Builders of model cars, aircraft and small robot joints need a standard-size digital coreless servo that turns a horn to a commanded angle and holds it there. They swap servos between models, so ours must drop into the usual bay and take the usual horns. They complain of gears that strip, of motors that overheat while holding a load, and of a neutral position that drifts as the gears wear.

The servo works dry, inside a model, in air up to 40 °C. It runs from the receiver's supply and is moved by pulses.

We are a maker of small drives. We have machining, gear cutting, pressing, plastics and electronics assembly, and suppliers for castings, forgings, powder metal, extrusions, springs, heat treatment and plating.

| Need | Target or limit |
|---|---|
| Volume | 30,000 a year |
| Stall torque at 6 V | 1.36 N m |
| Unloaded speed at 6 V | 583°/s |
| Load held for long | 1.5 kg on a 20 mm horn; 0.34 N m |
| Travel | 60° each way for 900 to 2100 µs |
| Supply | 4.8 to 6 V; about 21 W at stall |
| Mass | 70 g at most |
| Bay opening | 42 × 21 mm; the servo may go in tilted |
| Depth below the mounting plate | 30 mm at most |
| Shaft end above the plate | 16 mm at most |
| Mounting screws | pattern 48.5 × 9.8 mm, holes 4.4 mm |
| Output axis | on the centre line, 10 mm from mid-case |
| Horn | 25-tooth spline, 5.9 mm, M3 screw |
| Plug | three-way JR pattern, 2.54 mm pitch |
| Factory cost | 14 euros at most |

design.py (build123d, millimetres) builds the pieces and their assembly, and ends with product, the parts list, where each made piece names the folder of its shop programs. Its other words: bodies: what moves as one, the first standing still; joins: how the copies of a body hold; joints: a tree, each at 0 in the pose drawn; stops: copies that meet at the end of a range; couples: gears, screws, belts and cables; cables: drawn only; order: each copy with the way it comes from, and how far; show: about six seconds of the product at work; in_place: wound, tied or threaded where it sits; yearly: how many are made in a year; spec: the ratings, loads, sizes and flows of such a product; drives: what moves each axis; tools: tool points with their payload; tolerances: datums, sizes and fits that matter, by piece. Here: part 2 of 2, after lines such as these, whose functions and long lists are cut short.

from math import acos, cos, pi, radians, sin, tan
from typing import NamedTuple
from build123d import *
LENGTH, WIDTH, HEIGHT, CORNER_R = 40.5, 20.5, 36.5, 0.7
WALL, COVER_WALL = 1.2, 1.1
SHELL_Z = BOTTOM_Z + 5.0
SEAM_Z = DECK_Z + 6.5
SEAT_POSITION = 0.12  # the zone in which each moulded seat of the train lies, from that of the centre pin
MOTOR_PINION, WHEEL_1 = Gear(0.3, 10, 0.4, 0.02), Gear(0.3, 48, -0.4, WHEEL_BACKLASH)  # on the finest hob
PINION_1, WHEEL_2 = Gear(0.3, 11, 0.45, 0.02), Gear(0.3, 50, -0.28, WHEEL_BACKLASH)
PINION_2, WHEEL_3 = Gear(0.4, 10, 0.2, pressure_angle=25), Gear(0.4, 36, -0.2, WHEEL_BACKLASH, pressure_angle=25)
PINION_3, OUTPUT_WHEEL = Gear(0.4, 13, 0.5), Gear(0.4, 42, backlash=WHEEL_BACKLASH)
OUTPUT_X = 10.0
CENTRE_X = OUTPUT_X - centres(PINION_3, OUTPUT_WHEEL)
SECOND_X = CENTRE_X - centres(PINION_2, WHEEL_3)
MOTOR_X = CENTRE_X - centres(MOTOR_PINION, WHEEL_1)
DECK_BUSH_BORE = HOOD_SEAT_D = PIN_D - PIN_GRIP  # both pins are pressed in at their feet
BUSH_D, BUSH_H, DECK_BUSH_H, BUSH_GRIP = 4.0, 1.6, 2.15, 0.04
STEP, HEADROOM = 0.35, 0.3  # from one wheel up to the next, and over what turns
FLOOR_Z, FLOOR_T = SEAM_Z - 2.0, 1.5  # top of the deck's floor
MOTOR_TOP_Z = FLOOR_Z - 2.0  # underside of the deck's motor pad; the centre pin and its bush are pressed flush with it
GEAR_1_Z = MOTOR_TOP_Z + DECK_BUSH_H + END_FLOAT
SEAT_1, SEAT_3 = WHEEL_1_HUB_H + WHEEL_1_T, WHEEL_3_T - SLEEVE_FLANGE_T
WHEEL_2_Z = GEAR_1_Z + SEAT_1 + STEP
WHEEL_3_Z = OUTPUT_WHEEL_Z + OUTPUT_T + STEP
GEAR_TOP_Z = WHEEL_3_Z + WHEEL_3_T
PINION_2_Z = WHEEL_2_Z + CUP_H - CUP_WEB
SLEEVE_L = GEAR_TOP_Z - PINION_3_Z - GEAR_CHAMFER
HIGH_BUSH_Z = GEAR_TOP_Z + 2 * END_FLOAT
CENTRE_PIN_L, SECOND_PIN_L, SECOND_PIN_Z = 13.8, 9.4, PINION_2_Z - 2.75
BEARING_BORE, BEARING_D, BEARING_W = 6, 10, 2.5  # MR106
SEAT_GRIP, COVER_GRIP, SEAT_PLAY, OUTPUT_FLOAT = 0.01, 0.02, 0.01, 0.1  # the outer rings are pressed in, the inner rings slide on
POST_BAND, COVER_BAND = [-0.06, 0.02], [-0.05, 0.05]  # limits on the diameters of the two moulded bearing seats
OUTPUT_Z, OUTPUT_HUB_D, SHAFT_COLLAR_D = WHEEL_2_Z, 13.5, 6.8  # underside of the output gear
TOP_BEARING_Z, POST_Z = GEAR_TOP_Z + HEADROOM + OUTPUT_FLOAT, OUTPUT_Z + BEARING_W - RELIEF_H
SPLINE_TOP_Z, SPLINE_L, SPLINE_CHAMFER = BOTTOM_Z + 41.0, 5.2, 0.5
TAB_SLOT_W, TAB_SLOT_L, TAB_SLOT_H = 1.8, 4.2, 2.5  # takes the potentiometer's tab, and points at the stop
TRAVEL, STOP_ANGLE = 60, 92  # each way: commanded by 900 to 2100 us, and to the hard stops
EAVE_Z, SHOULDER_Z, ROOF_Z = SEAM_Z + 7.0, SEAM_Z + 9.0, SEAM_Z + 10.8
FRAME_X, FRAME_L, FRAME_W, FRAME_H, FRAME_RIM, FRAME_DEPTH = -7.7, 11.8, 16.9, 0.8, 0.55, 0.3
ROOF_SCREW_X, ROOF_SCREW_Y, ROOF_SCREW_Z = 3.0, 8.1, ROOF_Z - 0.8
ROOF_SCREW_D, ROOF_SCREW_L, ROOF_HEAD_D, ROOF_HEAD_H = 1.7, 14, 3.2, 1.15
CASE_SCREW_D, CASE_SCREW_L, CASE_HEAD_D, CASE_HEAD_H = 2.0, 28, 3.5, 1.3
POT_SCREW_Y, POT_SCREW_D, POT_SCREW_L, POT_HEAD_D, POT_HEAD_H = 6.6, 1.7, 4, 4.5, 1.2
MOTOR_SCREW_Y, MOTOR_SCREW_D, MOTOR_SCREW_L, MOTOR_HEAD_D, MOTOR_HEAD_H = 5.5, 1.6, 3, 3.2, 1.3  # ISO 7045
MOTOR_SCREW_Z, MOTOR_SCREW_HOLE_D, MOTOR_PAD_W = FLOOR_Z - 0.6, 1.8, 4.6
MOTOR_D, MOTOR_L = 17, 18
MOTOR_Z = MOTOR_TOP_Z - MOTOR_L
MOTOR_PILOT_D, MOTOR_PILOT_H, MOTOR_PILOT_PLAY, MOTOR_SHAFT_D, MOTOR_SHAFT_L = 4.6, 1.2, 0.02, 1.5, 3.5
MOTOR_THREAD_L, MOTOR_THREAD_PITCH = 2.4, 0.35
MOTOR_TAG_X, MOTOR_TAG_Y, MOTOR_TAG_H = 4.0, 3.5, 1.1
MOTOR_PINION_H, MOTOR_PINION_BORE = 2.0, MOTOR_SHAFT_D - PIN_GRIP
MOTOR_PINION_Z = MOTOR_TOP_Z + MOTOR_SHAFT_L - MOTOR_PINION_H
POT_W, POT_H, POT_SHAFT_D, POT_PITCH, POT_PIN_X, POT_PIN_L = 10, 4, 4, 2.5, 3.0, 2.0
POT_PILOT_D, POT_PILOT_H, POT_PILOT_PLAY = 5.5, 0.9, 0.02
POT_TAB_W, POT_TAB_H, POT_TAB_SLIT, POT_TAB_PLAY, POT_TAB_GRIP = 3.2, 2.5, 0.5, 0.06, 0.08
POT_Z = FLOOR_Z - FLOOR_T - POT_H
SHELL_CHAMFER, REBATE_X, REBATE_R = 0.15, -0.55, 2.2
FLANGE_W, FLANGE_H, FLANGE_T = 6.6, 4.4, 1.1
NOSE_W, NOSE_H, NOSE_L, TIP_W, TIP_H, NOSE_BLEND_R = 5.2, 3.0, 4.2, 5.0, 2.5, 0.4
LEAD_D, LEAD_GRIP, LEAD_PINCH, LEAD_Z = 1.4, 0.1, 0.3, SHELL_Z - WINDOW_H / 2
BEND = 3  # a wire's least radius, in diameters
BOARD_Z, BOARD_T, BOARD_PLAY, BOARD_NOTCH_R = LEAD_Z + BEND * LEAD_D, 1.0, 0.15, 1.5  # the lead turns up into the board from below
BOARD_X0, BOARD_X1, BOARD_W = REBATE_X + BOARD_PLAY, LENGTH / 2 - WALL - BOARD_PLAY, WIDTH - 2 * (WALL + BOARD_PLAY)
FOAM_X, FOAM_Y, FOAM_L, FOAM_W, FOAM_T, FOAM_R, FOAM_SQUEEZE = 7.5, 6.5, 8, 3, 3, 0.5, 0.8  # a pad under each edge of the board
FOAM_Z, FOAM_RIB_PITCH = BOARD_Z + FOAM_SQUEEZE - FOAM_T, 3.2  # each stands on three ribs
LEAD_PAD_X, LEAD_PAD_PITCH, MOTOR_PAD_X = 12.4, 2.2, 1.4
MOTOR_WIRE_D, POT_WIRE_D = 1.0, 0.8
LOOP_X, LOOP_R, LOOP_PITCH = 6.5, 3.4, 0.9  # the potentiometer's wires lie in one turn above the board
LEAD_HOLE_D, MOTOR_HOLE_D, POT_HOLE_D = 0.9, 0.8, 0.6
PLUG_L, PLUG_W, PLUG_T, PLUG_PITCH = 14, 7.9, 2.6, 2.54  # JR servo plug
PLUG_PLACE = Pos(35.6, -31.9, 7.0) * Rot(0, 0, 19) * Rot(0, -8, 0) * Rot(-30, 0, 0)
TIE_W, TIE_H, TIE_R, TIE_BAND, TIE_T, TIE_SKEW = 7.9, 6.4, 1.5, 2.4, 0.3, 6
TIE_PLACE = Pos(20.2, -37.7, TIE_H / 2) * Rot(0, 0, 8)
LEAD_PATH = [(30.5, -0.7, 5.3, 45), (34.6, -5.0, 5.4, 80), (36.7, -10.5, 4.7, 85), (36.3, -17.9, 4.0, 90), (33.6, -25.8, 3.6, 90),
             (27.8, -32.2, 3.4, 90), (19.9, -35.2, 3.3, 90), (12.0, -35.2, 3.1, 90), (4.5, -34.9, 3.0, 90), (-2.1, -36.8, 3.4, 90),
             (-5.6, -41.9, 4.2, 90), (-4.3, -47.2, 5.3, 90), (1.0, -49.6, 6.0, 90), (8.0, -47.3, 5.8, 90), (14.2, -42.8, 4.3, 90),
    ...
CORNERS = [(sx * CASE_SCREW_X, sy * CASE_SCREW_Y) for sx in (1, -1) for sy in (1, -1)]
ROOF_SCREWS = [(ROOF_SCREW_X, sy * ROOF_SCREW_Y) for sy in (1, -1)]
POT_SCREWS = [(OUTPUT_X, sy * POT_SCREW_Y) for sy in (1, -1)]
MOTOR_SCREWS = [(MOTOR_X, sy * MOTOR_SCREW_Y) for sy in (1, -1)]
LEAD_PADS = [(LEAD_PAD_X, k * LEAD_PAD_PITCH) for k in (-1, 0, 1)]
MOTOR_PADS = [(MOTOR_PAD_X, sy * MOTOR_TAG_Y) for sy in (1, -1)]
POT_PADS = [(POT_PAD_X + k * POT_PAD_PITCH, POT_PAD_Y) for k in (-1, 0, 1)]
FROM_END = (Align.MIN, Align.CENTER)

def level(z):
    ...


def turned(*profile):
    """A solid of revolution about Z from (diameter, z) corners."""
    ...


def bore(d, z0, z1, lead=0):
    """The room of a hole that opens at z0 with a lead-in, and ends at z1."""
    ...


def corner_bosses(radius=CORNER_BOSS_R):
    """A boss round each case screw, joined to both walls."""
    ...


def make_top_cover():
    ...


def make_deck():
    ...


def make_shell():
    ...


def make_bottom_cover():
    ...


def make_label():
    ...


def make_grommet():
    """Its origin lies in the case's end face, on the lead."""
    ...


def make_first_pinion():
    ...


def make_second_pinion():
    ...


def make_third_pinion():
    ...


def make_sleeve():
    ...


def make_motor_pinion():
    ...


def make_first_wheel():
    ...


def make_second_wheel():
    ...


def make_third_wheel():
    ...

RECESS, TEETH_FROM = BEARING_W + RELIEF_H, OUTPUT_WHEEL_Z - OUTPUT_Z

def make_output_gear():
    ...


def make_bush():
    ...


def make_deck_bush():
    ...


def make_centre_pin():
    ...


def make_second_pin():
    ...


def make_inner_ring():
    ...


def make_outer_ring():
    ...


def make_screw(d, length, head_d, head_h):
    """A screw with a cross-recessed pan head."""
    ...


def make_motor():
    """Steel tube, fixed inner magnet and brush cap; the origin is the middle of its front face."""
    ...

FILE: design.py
def make_rotor():
    """Shaft, commutator, hub and the cup-shaped coreless winding; the shaft's far end comes through the brush cap."""
    with BuildPart() as rotor:
        add(turned((0, -MOTOR_L), (MOTOR_SHAFT_D, -MOTOR_L), (MOTOR_SHAFT_D, -17), (2.6, -17), (2.6, -14.6), (14.5, -14.6), (14.5, -2.3), (13.3, -2.3), (13.3, -13.4),
                   (MOTOR_SHAFT_D, -13.4), (MOTOR_SHAFT_D, MOTOR_SHAFT_L - 0.15), (MOTOR_SHAFT_D - 0.3, MOTOR_SHAFT_L), (0, MOTOR_SHAFT_L)))
    return rotor.part


def make_potentiometer():
    with BuildPart() as pot:
        with BuildSketch():
            RectangleRounded(POT_W, POT_W, 1)
        extrude(amount=POT_H)
        top = POT_H + POT_PILOT_H
        add(turned((0, POT_H), (POT_PILOT_D, POT_H), (POT_PILOT_D, top - 0.1), (POT_PILOT_D - 0.2, top), (0, top)))
        add(bore(POT_SHAFT_D + 0.05, top, 1), mode=Mode.SUBTRACT)
        with BuildSketch(), Locations((POT_PIN_X, 0)), GridLocations(0, POT_PITCH, 1, 3):
            Rectangle(0.4, 1)
        extrude(amount=-POT_PIN_L)
    return pot.part


def make_potentiometer_shaft():
    with BuildPart() as shaft:
        shoulder = OUTPUT_Z + RECESS - HEADROOM - POT_Z
        top, root, crown = shoulder + POT_TAB_H, (TAB_SLOT_W - POT_TAB_PLAY) / 2, (TAB_SLOT_W + POT_TAB_GRIP) / 2
        add(bore(POT_SHAFT_D, 1.05, shoulder))
        with BuildSketch(Plane.YZ):
            Polygon((POT_TAB_SLIT / 2, shoulder), (root, shoulder), (root, top - 0.8), (crown, top - 0.4), (crown - 0.25, top), (POT_TAB_SLIT / 2, top), align=None)
            mirror(about=Plane.YZ)
        extrude(amount=POT_TAB_W / 2, both=True)
    return shaft.part


def make_plug():
    """The housing lies along +X from its wire end, latch windows up."""
    with BuildPart() as plug:
        with BuildSketch(Plane.YZ):
            Rectangle(PLUG_W, PLUG_T)
        extrude(amount=PLUG_L)
        with BuildSketch(Plane.YZ.offset(5)), Locations((0, -PLUG_T / 2)), GridLocations(PLUG_W, 0, 2, 1):
            Rectangle(0.5, 0.5, rotation=45)
        extrude(amount=PLUG_L, mode=Mode.SUBTRACT)
        with BuildSketch(Plane.YZ), GridLocations(PLUG_PITCH, 0, 3, 1):
            Rectangle(1.9, 1.8)
        extrude(amount=PLUG_L - 1, mode=Mode.SUBTRACT)
        with BuildSketch(Plane.YZ), GridLocations(PLUG_PITCH, 0, 3, 1):
            Rectangle(1, 1)
        extrude(amount=PLUG_L, mode=Mode.SUBTRACT)
        with BuildSketch(level(0)), GridLocations(0, PLUG_PITCH, 1, 3):
            with Locations((5.5, 0)):
                Rectangle(5, 1.9, align=FROM_END)
                Rectangle(2.8, 1.1, align=FROM_END, mode=Mode.SUBTRACT)
        extrude(amount=PLUG_T, mode=Mode.SUBTRACT)
    return plug.part


def make_contact():
    """A crimp socket for a 0.64 square pin."""
    with BuildPart() as contact:
        with BuildSketch(Plane.YZ.offset(3)):
            Rectangle(1.8, 1.7)
            Rectangle(1.3, 1.2, mode=Mode.SUBTRACT)
        extrude(amount=PLUG_L - 4.05)
        with Locations((9.1, 0, 1.0)):
            Box(1.5, 1.4, 0.3)
    return contact.part


def make_tie():
    """Two turns of foil tape with a wire core, round the bundled lead, which runs along X."""
    with BuildPart() as tie:
        for side, inset in ((-1, 0), (1, TIE_T / 3)):
            turn = Plane.YZ.rotated((0, 0, side * TIE_SKEW)).offset(side * TIE_BAND / 4)
            for width, outside in ((TIE_BAND, inset + TIE_T / 2), (TIE_BAND / 5, inset)):
                with BuildSketch(turn):
                    RectangleRounded(TIE_W - 2 * outside, TIE_H - 2 * outside, TIE_R - outside)
                    RectangleRounded(TIE_W - 2 * (inset + TIE_T), TIE_H - 2 * (inset + TIE_T), TIE_R - inset - TIE_T, mode=Mode.SUBTRACT)
                extrude(amount=width / 2, both=True)
    return tie.part


# ---------------------------------------------------------------- board
def board_outline():
    with BuildSketch() as outline:
        with Locations((BOARD_X0, 0)):
            RectangleRounded(BOARD_X1 - BOARD_X0, BOARD_W, REBATE_R, align=FROM_END)
        add(corner_bosses(BOARD_NOTCH_R), mode=Mode.SUBTRACT)
    return outline.sketch


def make_board():
    with BuildPart() as board:
        extrude(board_outline(), amount=BOARD_T)
        for pads, d in ((LEAD_PADS, LEAD_HOLE_D), (MOTOR_PADS, MOTOR_HOLE_D), (POT_PADS, POT_HOLE_D)):
            with Locations(*pads):
                Hole(d / 2)
    return board.part


def make_foam_pad():
    with BuildPart() as pad:
        with BuildSketch():
            RectangleRounded(FOAM_L, FOAM_W, FOAM_R)
        extrude(amount=FOAM_T)
    return pad.part


# ---------------------------------------------------------------- assembly
def meshed(wheel, wheel_angle, pinion, toward):
    """The angle at which a pinion meshes with a wheel from which it lies in the direction toward."""
    return (toward + 180 - (180 - wheel.teeth * (toward - wheel_angle)) / pinion.teeth) % (360 / pinion.teeth)


ANGLE_3 = meshed(OUTPUT_WHEEL, 0, PINION_3, 180)
ANGLE_2 = meshed(WHEEL_3, ANGLE_3, PINION_2, 180)
ANGLE_1 = meshed(WHEEL_2, ANGLE_2, PINION_1, 0)
MOTOR_ANGLE = meshed(WHEEL_1, ANGLE_1, MOTOR_PINION, 180)
FLIP = Rot(180, 0, 0)

if __name__ == "__main__":
    bush, inner_ring, outer_ring, contact, foam_pad = make_bush(), make_inner_ring(), make_outer_ring(), make_contact(), make_foam_pad()
    case_screw = make_screw(CASE_SCREW_D, CASE_SCREW_L, CASE_HEAD_D, CASE_HEAD_H)
    roof_screw = make_screw(ROOF_SCREW_D, ROOF_SCREW_L, ROOF_HEAD_D, ROOF_HEAD_H)
    pot_screw = make_screw(POT_SCREW_D, POT_SCREW_L, POT_HEAD_D, POT_HEAD_H)
    motor_screw = make_screw(MOTOR_SCREW_D, MOTOR_SCREW_L, MOTOR_HEAD_D, MOTOR_HEAD_H)
    assembly = Compound(children=[
        Location() * make_shell(),  # Shell-1
        Location() * make_deck(),  # Deck-1
        Location() * make_top_cover(),  # Top cover-1
        Location() * make_bottom_cover(),  # Bottom cover-1
        Pos(FRAME_X, 0, ROOF_Z + FRAME_H - FRAME_DEPTH) * make_label(),  # Label-1
        Pos(MOTOR_X, 0, MOTOR_TOP_Z) * make_motor(),  # Motor-1
        Pos(MOTOR_X, 0, MOTOR_TOP_Z) * make_rotor(),  # Motor rotor-1
        Pos(MOTOR_X, 0, MOTOR_PINION_Z) * Rot(0, 0, MOTOR_ANGLE) * make_motor_pinion(),  # Motor pinion-1
        Pos(CENTRE_X, 0, GEAR_1_Z) * Rot(0, 0, ANGLE_1) * make_first_wheel(),  # First wheel-1
        Pos(CENTRE_X, 0, GEAR_1_Z) * Rot(0, 0, ANGLE_1) * make_first_pinion(),  # First pinion-1
        Pos(SECOND_X, 0, WHEEL_2_Z) * Rot(0, 0, ANGLE_2) * make_second_wheel(),  # Second wheel-1
        Pos(SECOND_X, 0, PINION_2_Z) * Rot(0, 0, ANGLE_2) * make_second_pinion(),  # Second pinion-1
        Pos(CENTRE_X, 0, WHEEL_3_Z) * Rot(0, 0, ANGLE_3) * make_third_wheel(),  # Third wheel-1
        Pos(CENTRE_X, 0, WHEEL_3_Z + SEAT_3) * Rot(0, 0, ANGLE_3) * FLIP * make_third_pinion(),  # Third pinion-1
        Pos(CENTRE_X, 0, GEAR_TOP_Z - SLEEVE_L) * make_sleeve(),  # Sleeve-1
        Pos(OUTPUT_X, 0, OUTPUT_Z) * make_output_gear(),  # Output gear-1
        Pos(CENTRE_X, 0, MOTOR_TOP_Z) * make_centre_pin(),  # Centre pin-1
        Pos(SECOND_X, 0, SECOND_PIN_Z) * make_second_pin(),  # Second pin-1
        Pos(CENTRE_X, 0, MOTOR_TOP_Z) * make_deck_bush(),  # Deck bush-1
        *[Pos(x, 0, HIGH_BUSH_Z + BUSH_H) * FLIP * bush for x in (CENTRE_X, SECOND_X)],  # Bush
        *[Pos(OUTPUT_X, 0, z) * inner_ring for z in (OUTPUT_Z, TOP_BEARING_Z)],  # Bearing inner ring
        *[Pos(OUTPUT_X, 0, z) * outer_ring for z in (OUTPUT_Z, TOP_BEARING_Z)],  # Bearing outer ring
        Pos(OUTPUT_X, 0, POT_Z) * make_potentiometer(),  # Potentiometer-1
        Pos(OUTPUT_X, 0, POT_Z) * make_potentiometer_shaft(),  # Potentiometer shaft-1
        Pos(0, 0, BOARD_Z) * make_board(),  # Control board-1
        *[Pos(FOAM_X, side * FOAM_Y, FOAM_Z) * foam_pad for side in (1, -1)],  # Foam pad
        Pos(LENGTH / 2, 0, LEAD_Z) * make_grommet(),  # Grommet-1
        PLUG_PLACE * make_plug(),  # Plug housing-1
        *[PLUG_PLACE * Pos(0, k * PLUG_PITCH) * contact for k in (-1, 0, 1)],  # Plug contact
        TIE_PLACE * make_tie(),  # Twist tie-1
        *[Pos(x, y, CASE_HEAD_H) * FLIP * case_screw for x, y in CORNERS],  # Case screw
        *[Pos(x, y, ROOF_SCREW_Z) * Rot(0, 0, 20) * roof_screw for x, y in ROOF_SCREWS],  # Roof screw
        *[Pos(x, y, POT_Z) * FLIP * pot_screw for x, y in POT_SCREWS],  # Potentiometer screw
        *[Pos(x, y, MOTOR_SCREW_Z) * motor_screw for x, y in MOTOR_SCREWS],  # Motor screw
    ])


def lead_core(k):
    """One core of the lead, from its pad to its contact: k = -1 brown, 0 red, 1 orange."""
    tip = LENGTH / 2 + FLANGE_T + NOSE_L
    crimp, mouth = ((PLUG_PLACE * Pos(x, k * PLUG_PITCH)).position for x in (3, -0.5))
    spine = [Vector(tip, 0, LEAD_Z), *(Vector(row[:3]) for row in LEAD_PATH), PLUG_PLACE.position]
    core = [Vector(tip, k * LEAD_D, LEAD_Z)]
    for before, here, after, row in zip(spine, spine[1:], spine[2:], LEAD_PATH):
        right = (after - before).cross(Vector(0, 0, 1)).normalized()
        up = right.cross(after - before).normalized()
        core.append(here - (right * cos(radians(row[3])) + up * sin(radians(row[3]))) * k * LEAD_D)
    core.append(mouth)
    ways = [(here - before).normalized() * (after - here).length + (after - here).normalized() * (here - before).length for before, here, after in zip(core, core[1:], core[2:])]
    bend, fan = BOARD_Z - LEAD_Z, k * (LEAD_PAD_PITCH - LEAD_D)
    rise = [((LEAD_PAD_X + bend * (1 - cos(a)), k * LEAD_D + fan * cos(a) ** 2, BOARD_Z - bend * sin(a)), (bend * sin(a), -fan * sin(2 * a), -bend * cos(a)))
            for a in (0, pi / 4, pi / 2)]
    return [*rise, ((LENGTH / 2 - WALL, k * LEAD_D, LEAD_Z), (1, 0, 0)),
            (core[0], (1, 0, 0)), *zip(core[1:-1], ways), (mouth, crimp - mouth), (crimp, crimp - mouth)]


def motor_wire(side):
    y, z = side * MOTOR_TAG_Y, MOTOR_Z - MOTOR_TAG_H / 2 - 0.05
    bend = SHELL_Z - z
    arc = [((MOTOR_PAD_X - bend + bend * sin(a), y, SHELL_Z - bend * cos(a)), (cos(a), 0, sin(a))) for a in (0, pi / 4, pi / 2)]
    return [((MOTOR_X + MOTOR_TAG_X, y, z), (1, 0, 0)), *arc, ((MOTOR_PAD_X, y, BOARD_Z), (0, 0, 1))]


def potentiometer_wire(k):
    """From its pin through three quarters of a falling turn to its pad: long enough for the board to be soldered outside the shell."""
    (x, y), bend = POT_PADS[1 - k], BEND * POT_WIRE_D
    high, low, r = POT_Z - POT_PIN_L + POT_WIRE_D / 2, BOARD_Z + BOARD_T + bend, LOOP_R - k * LOOP_PITCH
    turn = [((LOOP_X - r * sin(n * pi / 2), LOOP_R - r * cos(n * pi / 2), high + (low - high) * n / 3),
             (-cos(n * pi / 2), sin(n * pi / 2), (low - high) / (1.5 * pi * r) * (0 < n < 3))) for n in range(4)]
    return [((OUTPUT_X + POT_PIN_X, k * POT_PITCH, high), (-1, 0, 0)), *turn, ((x, y + bend, low), (0, -1, 0)), ((x, y, low - bend), (0, 0, -1))]


def cable(d, colour, points):
    return {"d": d, "finish": f"{colour} plastic", "through": [["case", list(Vector(at)), list(Vector(way).normalized())] for at, way in points]}


def hinge(name, body, x, **more):
    return {"name": name, "type": "hinge", "on": "case", "moves": body, "at": [x, 0, WHEEL_3_Z], "axis": [0, 0, 1], **more}


def mesh(follows, drive, wheel, pinion, between):
    return {"follows": follows, "drive": drive, "ratio": -wheel.teeth / pinion.teeth, "between": between}


def put(*copies, way=1, travel=20):
    return {"put": list(copies), "from": [0, 0, way], "travel": travel}


def group(name, first, *steps):
    return {"group": name, "steps": [{"put": first}, *steps]}


NYLON, BLACK = "PA6-GF30", "#2b2b2d plastic"


def made(folder, material, finish):
    return {"folder": folder, "material": material, "finish": finish}

def screw(name, d, length, pitch):
    return {"bought": name, "material": "steel", "finish": "blackened steel",
            "threads": [{"male": True, "d": d, "pitch": -pitch, "from": [0, 0, 0], "to": [0, 0, -length]}]}


def train_seats(bearing_band, *seats):
    """Seats as (x, z, diameter); the seam and the first two, for the centre pin and the output's bearing, are the datums."""
    pin_seat, bearing_seat, *others = [{"at": [x, d / 2, z], "position": SEAT_POSITION} for x, z, d in seats]
    return {"datums": [[0, (WIDTH - COVER_WALL) / 2, SEAM_Z], pin_seat["at"], bearing_seat["at"]], "features": [{**bearing_seat, "size": bearing_band}, *others]}


def press_bore(height):
    return {"features": [{"at": [0, 0, height / 2], "size": "H6"}]}


STALL_TORQUE = 1.36
MOTOR_OHMS = 1.5
MOTOR = f"coreless DC motor 1718, 6 V, {MOTOR_OHMS} ohm, 25000 rpm, 9 mN m"
POT = "servo potentiometer 5k, 10 mm, 220 deg, slit tab"
BEARING = "ball bearing MR106 open 6x10x2.5"
PLUG = "JR servo plug, 3 way, 2.54 mm, DC supply 6 V 3.5 A and signal"
product = {
    "name": "Digital coreless standard servo",
    "yearly": 30000,
    "pieces": {
        "Shell": made("shell", "aluminium 6063-T6", "#d62839 anodised aluminium"),
        "Deck": made("deck", NYLON, BLACK),
        "Top cover": made("top_cover", NYLON, BLACK),
        "Bottom cover": made("bottom_cover", NYLON, BLACK),
        "Label": made("label", "PET", "#e8506a plastic"),
        "Motor pinion": made("motor_pinion", "brass C360", "brass"),
        "First wheel": made("first_wheel", "aluminium 7075-T6", "#77736b anodised aluminium"),
        "Second wheel": made("second_wheel", "aluminium 7075-T6", "#77736b anodised aluminium"),
        "Third wheel": made("third_wheel", "aluminium 7075-T6", "#77736b anodised aluminium"),
        "First pinion": made("first_pinion", "phosphor bronze", "bronze"),
        "Second pinion": made("second_pinion", "alloy steel 42CrMo4", "steel"),
        "Third pinion": made("third_pinion", "alloy steel 42CrMo4", "steel"),
        "Sleeve": made("sleeve", "phosphor bronze", "bronze"),
        "Output gear": made("output_gear", "stainless steel 420", "stainless steel"),
        "Centre pin": made("centre_pin", "bearing steel 100Cr6", "steel"),
        "Second pin": made("second_pin", "bearing steel 100Cr6", "steel"),
        "Bush": made("bush", "brass C360", "brass"),
        "Deck bush": made("deck_bush", "brass C360", "brass"),
        "Control board": made("control_board", "FR4", "green"),
        "Foam pad": made("foam_pad", "foam", "dark grey foam"),
        "Grommet": made("grommet", "TPE", "black rubber"),
        "Motor": {"bought": MOTOR, "material": "steel", "finish": "zinc steel", "grams": 18,
                  "threads": [{"male": False, "d": MOTOR_SCREW_D, "pitch": MOTOR_THREAD_PITCH, "from": [0, y, 0], "to": [0, y, -MOTOR_THREAD_L]} for _, y in MOTOR_SCREWS]},
        "Motor rotor": {"bought": MOTOR, "material": "copper", "finish": "copper", "grams": 2.5},
        "Potentiometer": {"bought": POT, "material": "PBT-GF30", "finish": "black plastic", "grams": 0.9},
        "Potentiometer shaft": {"bought": POT, "material": "acetal (POM)", "finish": "black plastic", "grams": 0.2},
        "Bearing inner ring": {"bought": BEARING, "material": "bearing steel 100Cr6", "finish": "steel", "grams": 0.2},
        "Bearing outer ring": {"bought": BEARING, "material": "bearing steel 100Cr6", "finish": "steel", "grams": 0.5},
        "Motor screw": {"bought": f"ISO7045 M{MOTOR_SCREW_D}x{MOTOR_SCREW_L}", "finish": "blackened steel"},
        "Case screw": screw("pan head thread-forming screw PB2x28, cross recess", CASE_SCREW_D, CASE_SCREW_L, 0.64),
        "Roof screw": screw("pan head thread-forming screw PB1.7x14, cross recess", ROOF_SCREW_D, ROOF_SCREW_L, 0.55),
        "Potentiometer screw": screw("washer head thread-forming screw PWB1.7x4, cross recess", POT_SCREW_D, POT_SCREW_L, 0.55),
        "Plug housing": {"bought": PLUG, "material": "PA6", "finish": "#3a3a40 plastic", "grams": 0.2},
        "Plug contact": {"bought": PLUG, "material": "phosphor bronze", "finish": "tin", "grams": 0.08},
        "Twist tie": {"bought": "foil twist tie with wire core", "material": "PET", "finish": "gold", "grams": 0.1},
    },
    # The upper inner ring and the potentiometer's tab slide on, and turn with the output.
    "bodies": {
        "case": ["Shell-1"],
        "output": ["Output gear-1", "Bearing outer ring-1", "Bearing inner ring-2", "Potentiometer shaft-1"],
        "third gear": ["Third wheel-1", "Third pinion-1", "Sleeve-1"],
        "second gear": ["Second wheel-1", "Second pinion-1"],
        "first gear": ["First wheel-1", "First pinion-1"],
        "rotor": ["Motor rotor-1", "Motor pinion-1"],
    },
    # The sleeve is set with retaining compound; label and foam are self-adhesive.
    # The bushes are knurled; each pinion's teeth key it in its wheel.
    "joins": [
        ["Label-1", "Top cover-1", "glue"], *[[f"Foam pad-{n}", "Bottom cover-1", "glue"] for n in (1, 2)], ["Sleeve-1", "Third pinion-1", "glue"],
        ["Motor pinion-1", "Motor rotor-1", "press"], ["Bearing outer ring-1", "Output gear-1", "press"], ["Bearing outer ring-2", "Top cover-1", "press"],
        *[[f"{n} pinion-1", f"{n} wheel-1", "press"] for n in ("First", "Second", "Third")],
        ["Deck bush-1", "Deck-1", "press"], ["Bush-1", "Top cover-1", "press"], ["Bush-2", "Top cover-1", "press"],
        ["Centre pin-1", "Deck bush-1", "press"], ["Second pin-1", "Deck-1", "press"],
    ],
    "tolerances": {
        "Deck": train_seats(POST_BAND, (CENTRE_X, FLOOR_Z - FLOOR_T / 2, BUSH_D - BUSH_GRIP), (OUTPUT_X, OUTPUT_Z + BEARING_W / 2, BEARING_BORE - SEAT_PLAY),
                            (SECOND_X, (SECOND_PIN_Z + PINION_2_Z) / 2, HOOD_SEAT_D), (MOTOR_X, MOTOR_TOP_Z + MOTOR_PILOT_H / 2, MOTOR_PILOT_D + MOTOR_PILOT_PLAY)),
        "Top cover": train_seats(COVER_BAND, (CENTRE_X, HIGH_BUSH_Z + BUSH_H / 2, BUSH_D - BUSH_GRIP), (OUTPUT_X, TOP_BEARING_Z + BEARING_W / 2, BEARING_D - COVER_GRIP),
                                 (SECOND_X, HIGH_BUSH_Z + BUSH_H / 2, BUSH_D - BUSH_GRIP)),
        "Motor pinion": press_bore(MOTOR_PINION_H),
        "Deck bush": press_bore(DECK_BUSH_H),
    },
    # The output's range is that between its hard stops; the controller commands TRAVEL each way
    "joints": [
        hinge("output", "output", OUTPUT_X, range=[-STOP_ANGLE, STOP_ANGLE]),
        hinge("third gear", "third gear", CENTRE_X),
        hinge("second gear", "second gear", SECOND_X),
        hinge("first gear", "first gear", CENTRE_X),
        hinge("rotor", "rotor", MOTOR_X),
    ],
    "stops": [{"joint": "output", "at": side * STOP_ANGLE, "between": ["Output gear-1", "Top cover-1"]} for side in (1, -1)],
    "couples": [
        mesh("third gear", "output", OUTPUT_WHEEL, PINION_3, ["Third pinion-1", "Output gear-1"]),
        mesh("second gear", "third gear", WHEEL_3, PINION_2, ["Second pinion-1", "Third wheel-1"]),
        mesh("first gear", "second gear", WHEEL_2, PINION_1, ["First pinion-1", "Second wheel-1"]),
        mesh("rotor", "first gear", WHEEL_1, MOTOR_PINION, ["Motor pinion-1", "First wheel-1"]),
    ],
    # A quarter of the stall torque is sustained; 25000 rpm / 253.8 = 60 degrees in 0.102 s.
    "drives": [{"joint": "output", "by": ["Motor-1", "Motor rotor-1"], "rated": STALL_TORQUE / 4, "peak": STALL_TORQUE, "speed": 583, "brake": False}],
    # The payload is what a 20 mm horn holds for long; with no horn fitted it stands on the spline
    "tools": [{"on": "Output gear-1", "at": [OUTPUT_X, 0, SPLINE_TOP_Z], "payload_kg": 1.5}],
    # Rails: 4.8 to 6 V from the receiver on the red core, back on the brown, 3.5 A at stall; it feeds the H-bridge (5 A) and the regulator.
    # 3.3 V, 10 mA from the regulator feeds the controller and the potentiometer. The orange core brings the 900 to 2100 us pulse.
    # Motor: two wires from the H-bridge. Potentiometer: three wires, its wiper to the controller's converter.
    # There is no brake and no stop button: cutting the supply stops the drive. The controller clips each command to TRAVEL, well short of the stops.
    "cables": [
        *[cable(LEAD_D, colour, lead_core(k)) for k, colour in ((-1, "#7d3a36"), (0, "#e5262d"), (1, "#f58426"))],
        *[cable(MOTOR_WIRE_D, colour, motor_wire(side)) for side, colour in ((1, "red"), (-1, "black"))],
        *[cable(POT_WIRE_D, colour, potentiometer_wire(k)) for k, colour in ((-1, "red"), (0, "white"), (1, "black"))],
    ],
    # The motor's pinion is pressed flush with the shaft, whose far end stands on the anvil. The can goes into the shell with heat-sink paste.
    # The potentiometer is set to mid travel, and the output goes on with its post toward the cable end.
    # Gears and pins get 0.1 ml of synthetic gear grease with MoS2, NLGI 1, before the top cover goes on; paste and grease are not drawn
    # The potentiometer goes into the deck with its three wires on, which hang out of the shell. They, the motor's two wires and the lead
    # are soldered to the board outside; the board is then folded in, and the motor's wires are soldered to its tags, which lie open below.
    "order": [
        group("motor", ["Motor-1", "Motor rotor-1"], put("Motor pinion-1")),
        group("deck", ["Deck-1"], put("Deck bush-1"), put("Centre pin-1", "Second pin-1"),
              put("Potentiometer-1", "Potentiometer shaft-1", way=-1), put("Potentiometer screw-1", "Potentiometer screw-2", way=-1),
              put("@motor", way=-1), put("Motor screw-1", "Motor screw-2")),
        group("first gear", ["First wheel-1"], put("First pinion-1")),
        group("second gear", ["Second wheel-1"], put("Second pinion-1")),
        group("third gear", ["Third wheel-1"], put("Third pinion-1", way=-1), put("Sleeve-1")),
        group("output", ["Output gear-1"], put("Bearing inner ring-1", "Bearing outer ring-1", way=-1)),
        group("top cover", ["Top cover-1"], put("Bush-1", "Bush-2", way=-1), put("Bearing inner ring-2", "Bearing outer ring-2", way=-1)),
        group("bottom cover", ["Bottom cover-1"], put("Foam pad-1", "Foam pad-2")),
        {"put": ["Shell-1"]},
        put("@deck", travel=25), put("@first gear"), put("@second gear"), put("@output"), put("@third gear"),
        put("@top cover", travel=25), put("Roof screw-1", "Roof screw-2", travel=25),
        put("Control board-1", way=-1), put("Grommet-1", way=-1), put("@bottom cover", way=-1),
        put(*[f"Case screw-{n}" for n in (1, 2, 3, 4)], way=-1, travel=35),
        put("Label-1"),
        put("Plug housing-1", "Plug contact-1", "Plug contact-2", "Plug contact-3"),
        {"put": ["Twist tie-1"], "in_place": "wound"},
    ],
    "show": [{"move": {"output": angle}, "seconds": seconds} for angle, seconds in ((TRAVEL, 1.0), (-TRAVEL, 1.6), (TRAVEL / 2, 1.2), (-TRAVEL / 2, 1.0), (0, 0.8))],
    "spec": {"grams": 61, "volts": 6, "watts": 21, "mates": [["Output gear-1", "M3"]],
             "loads": [{"joint": "output", "newton_metres": STALL_TORQUE}]},
}
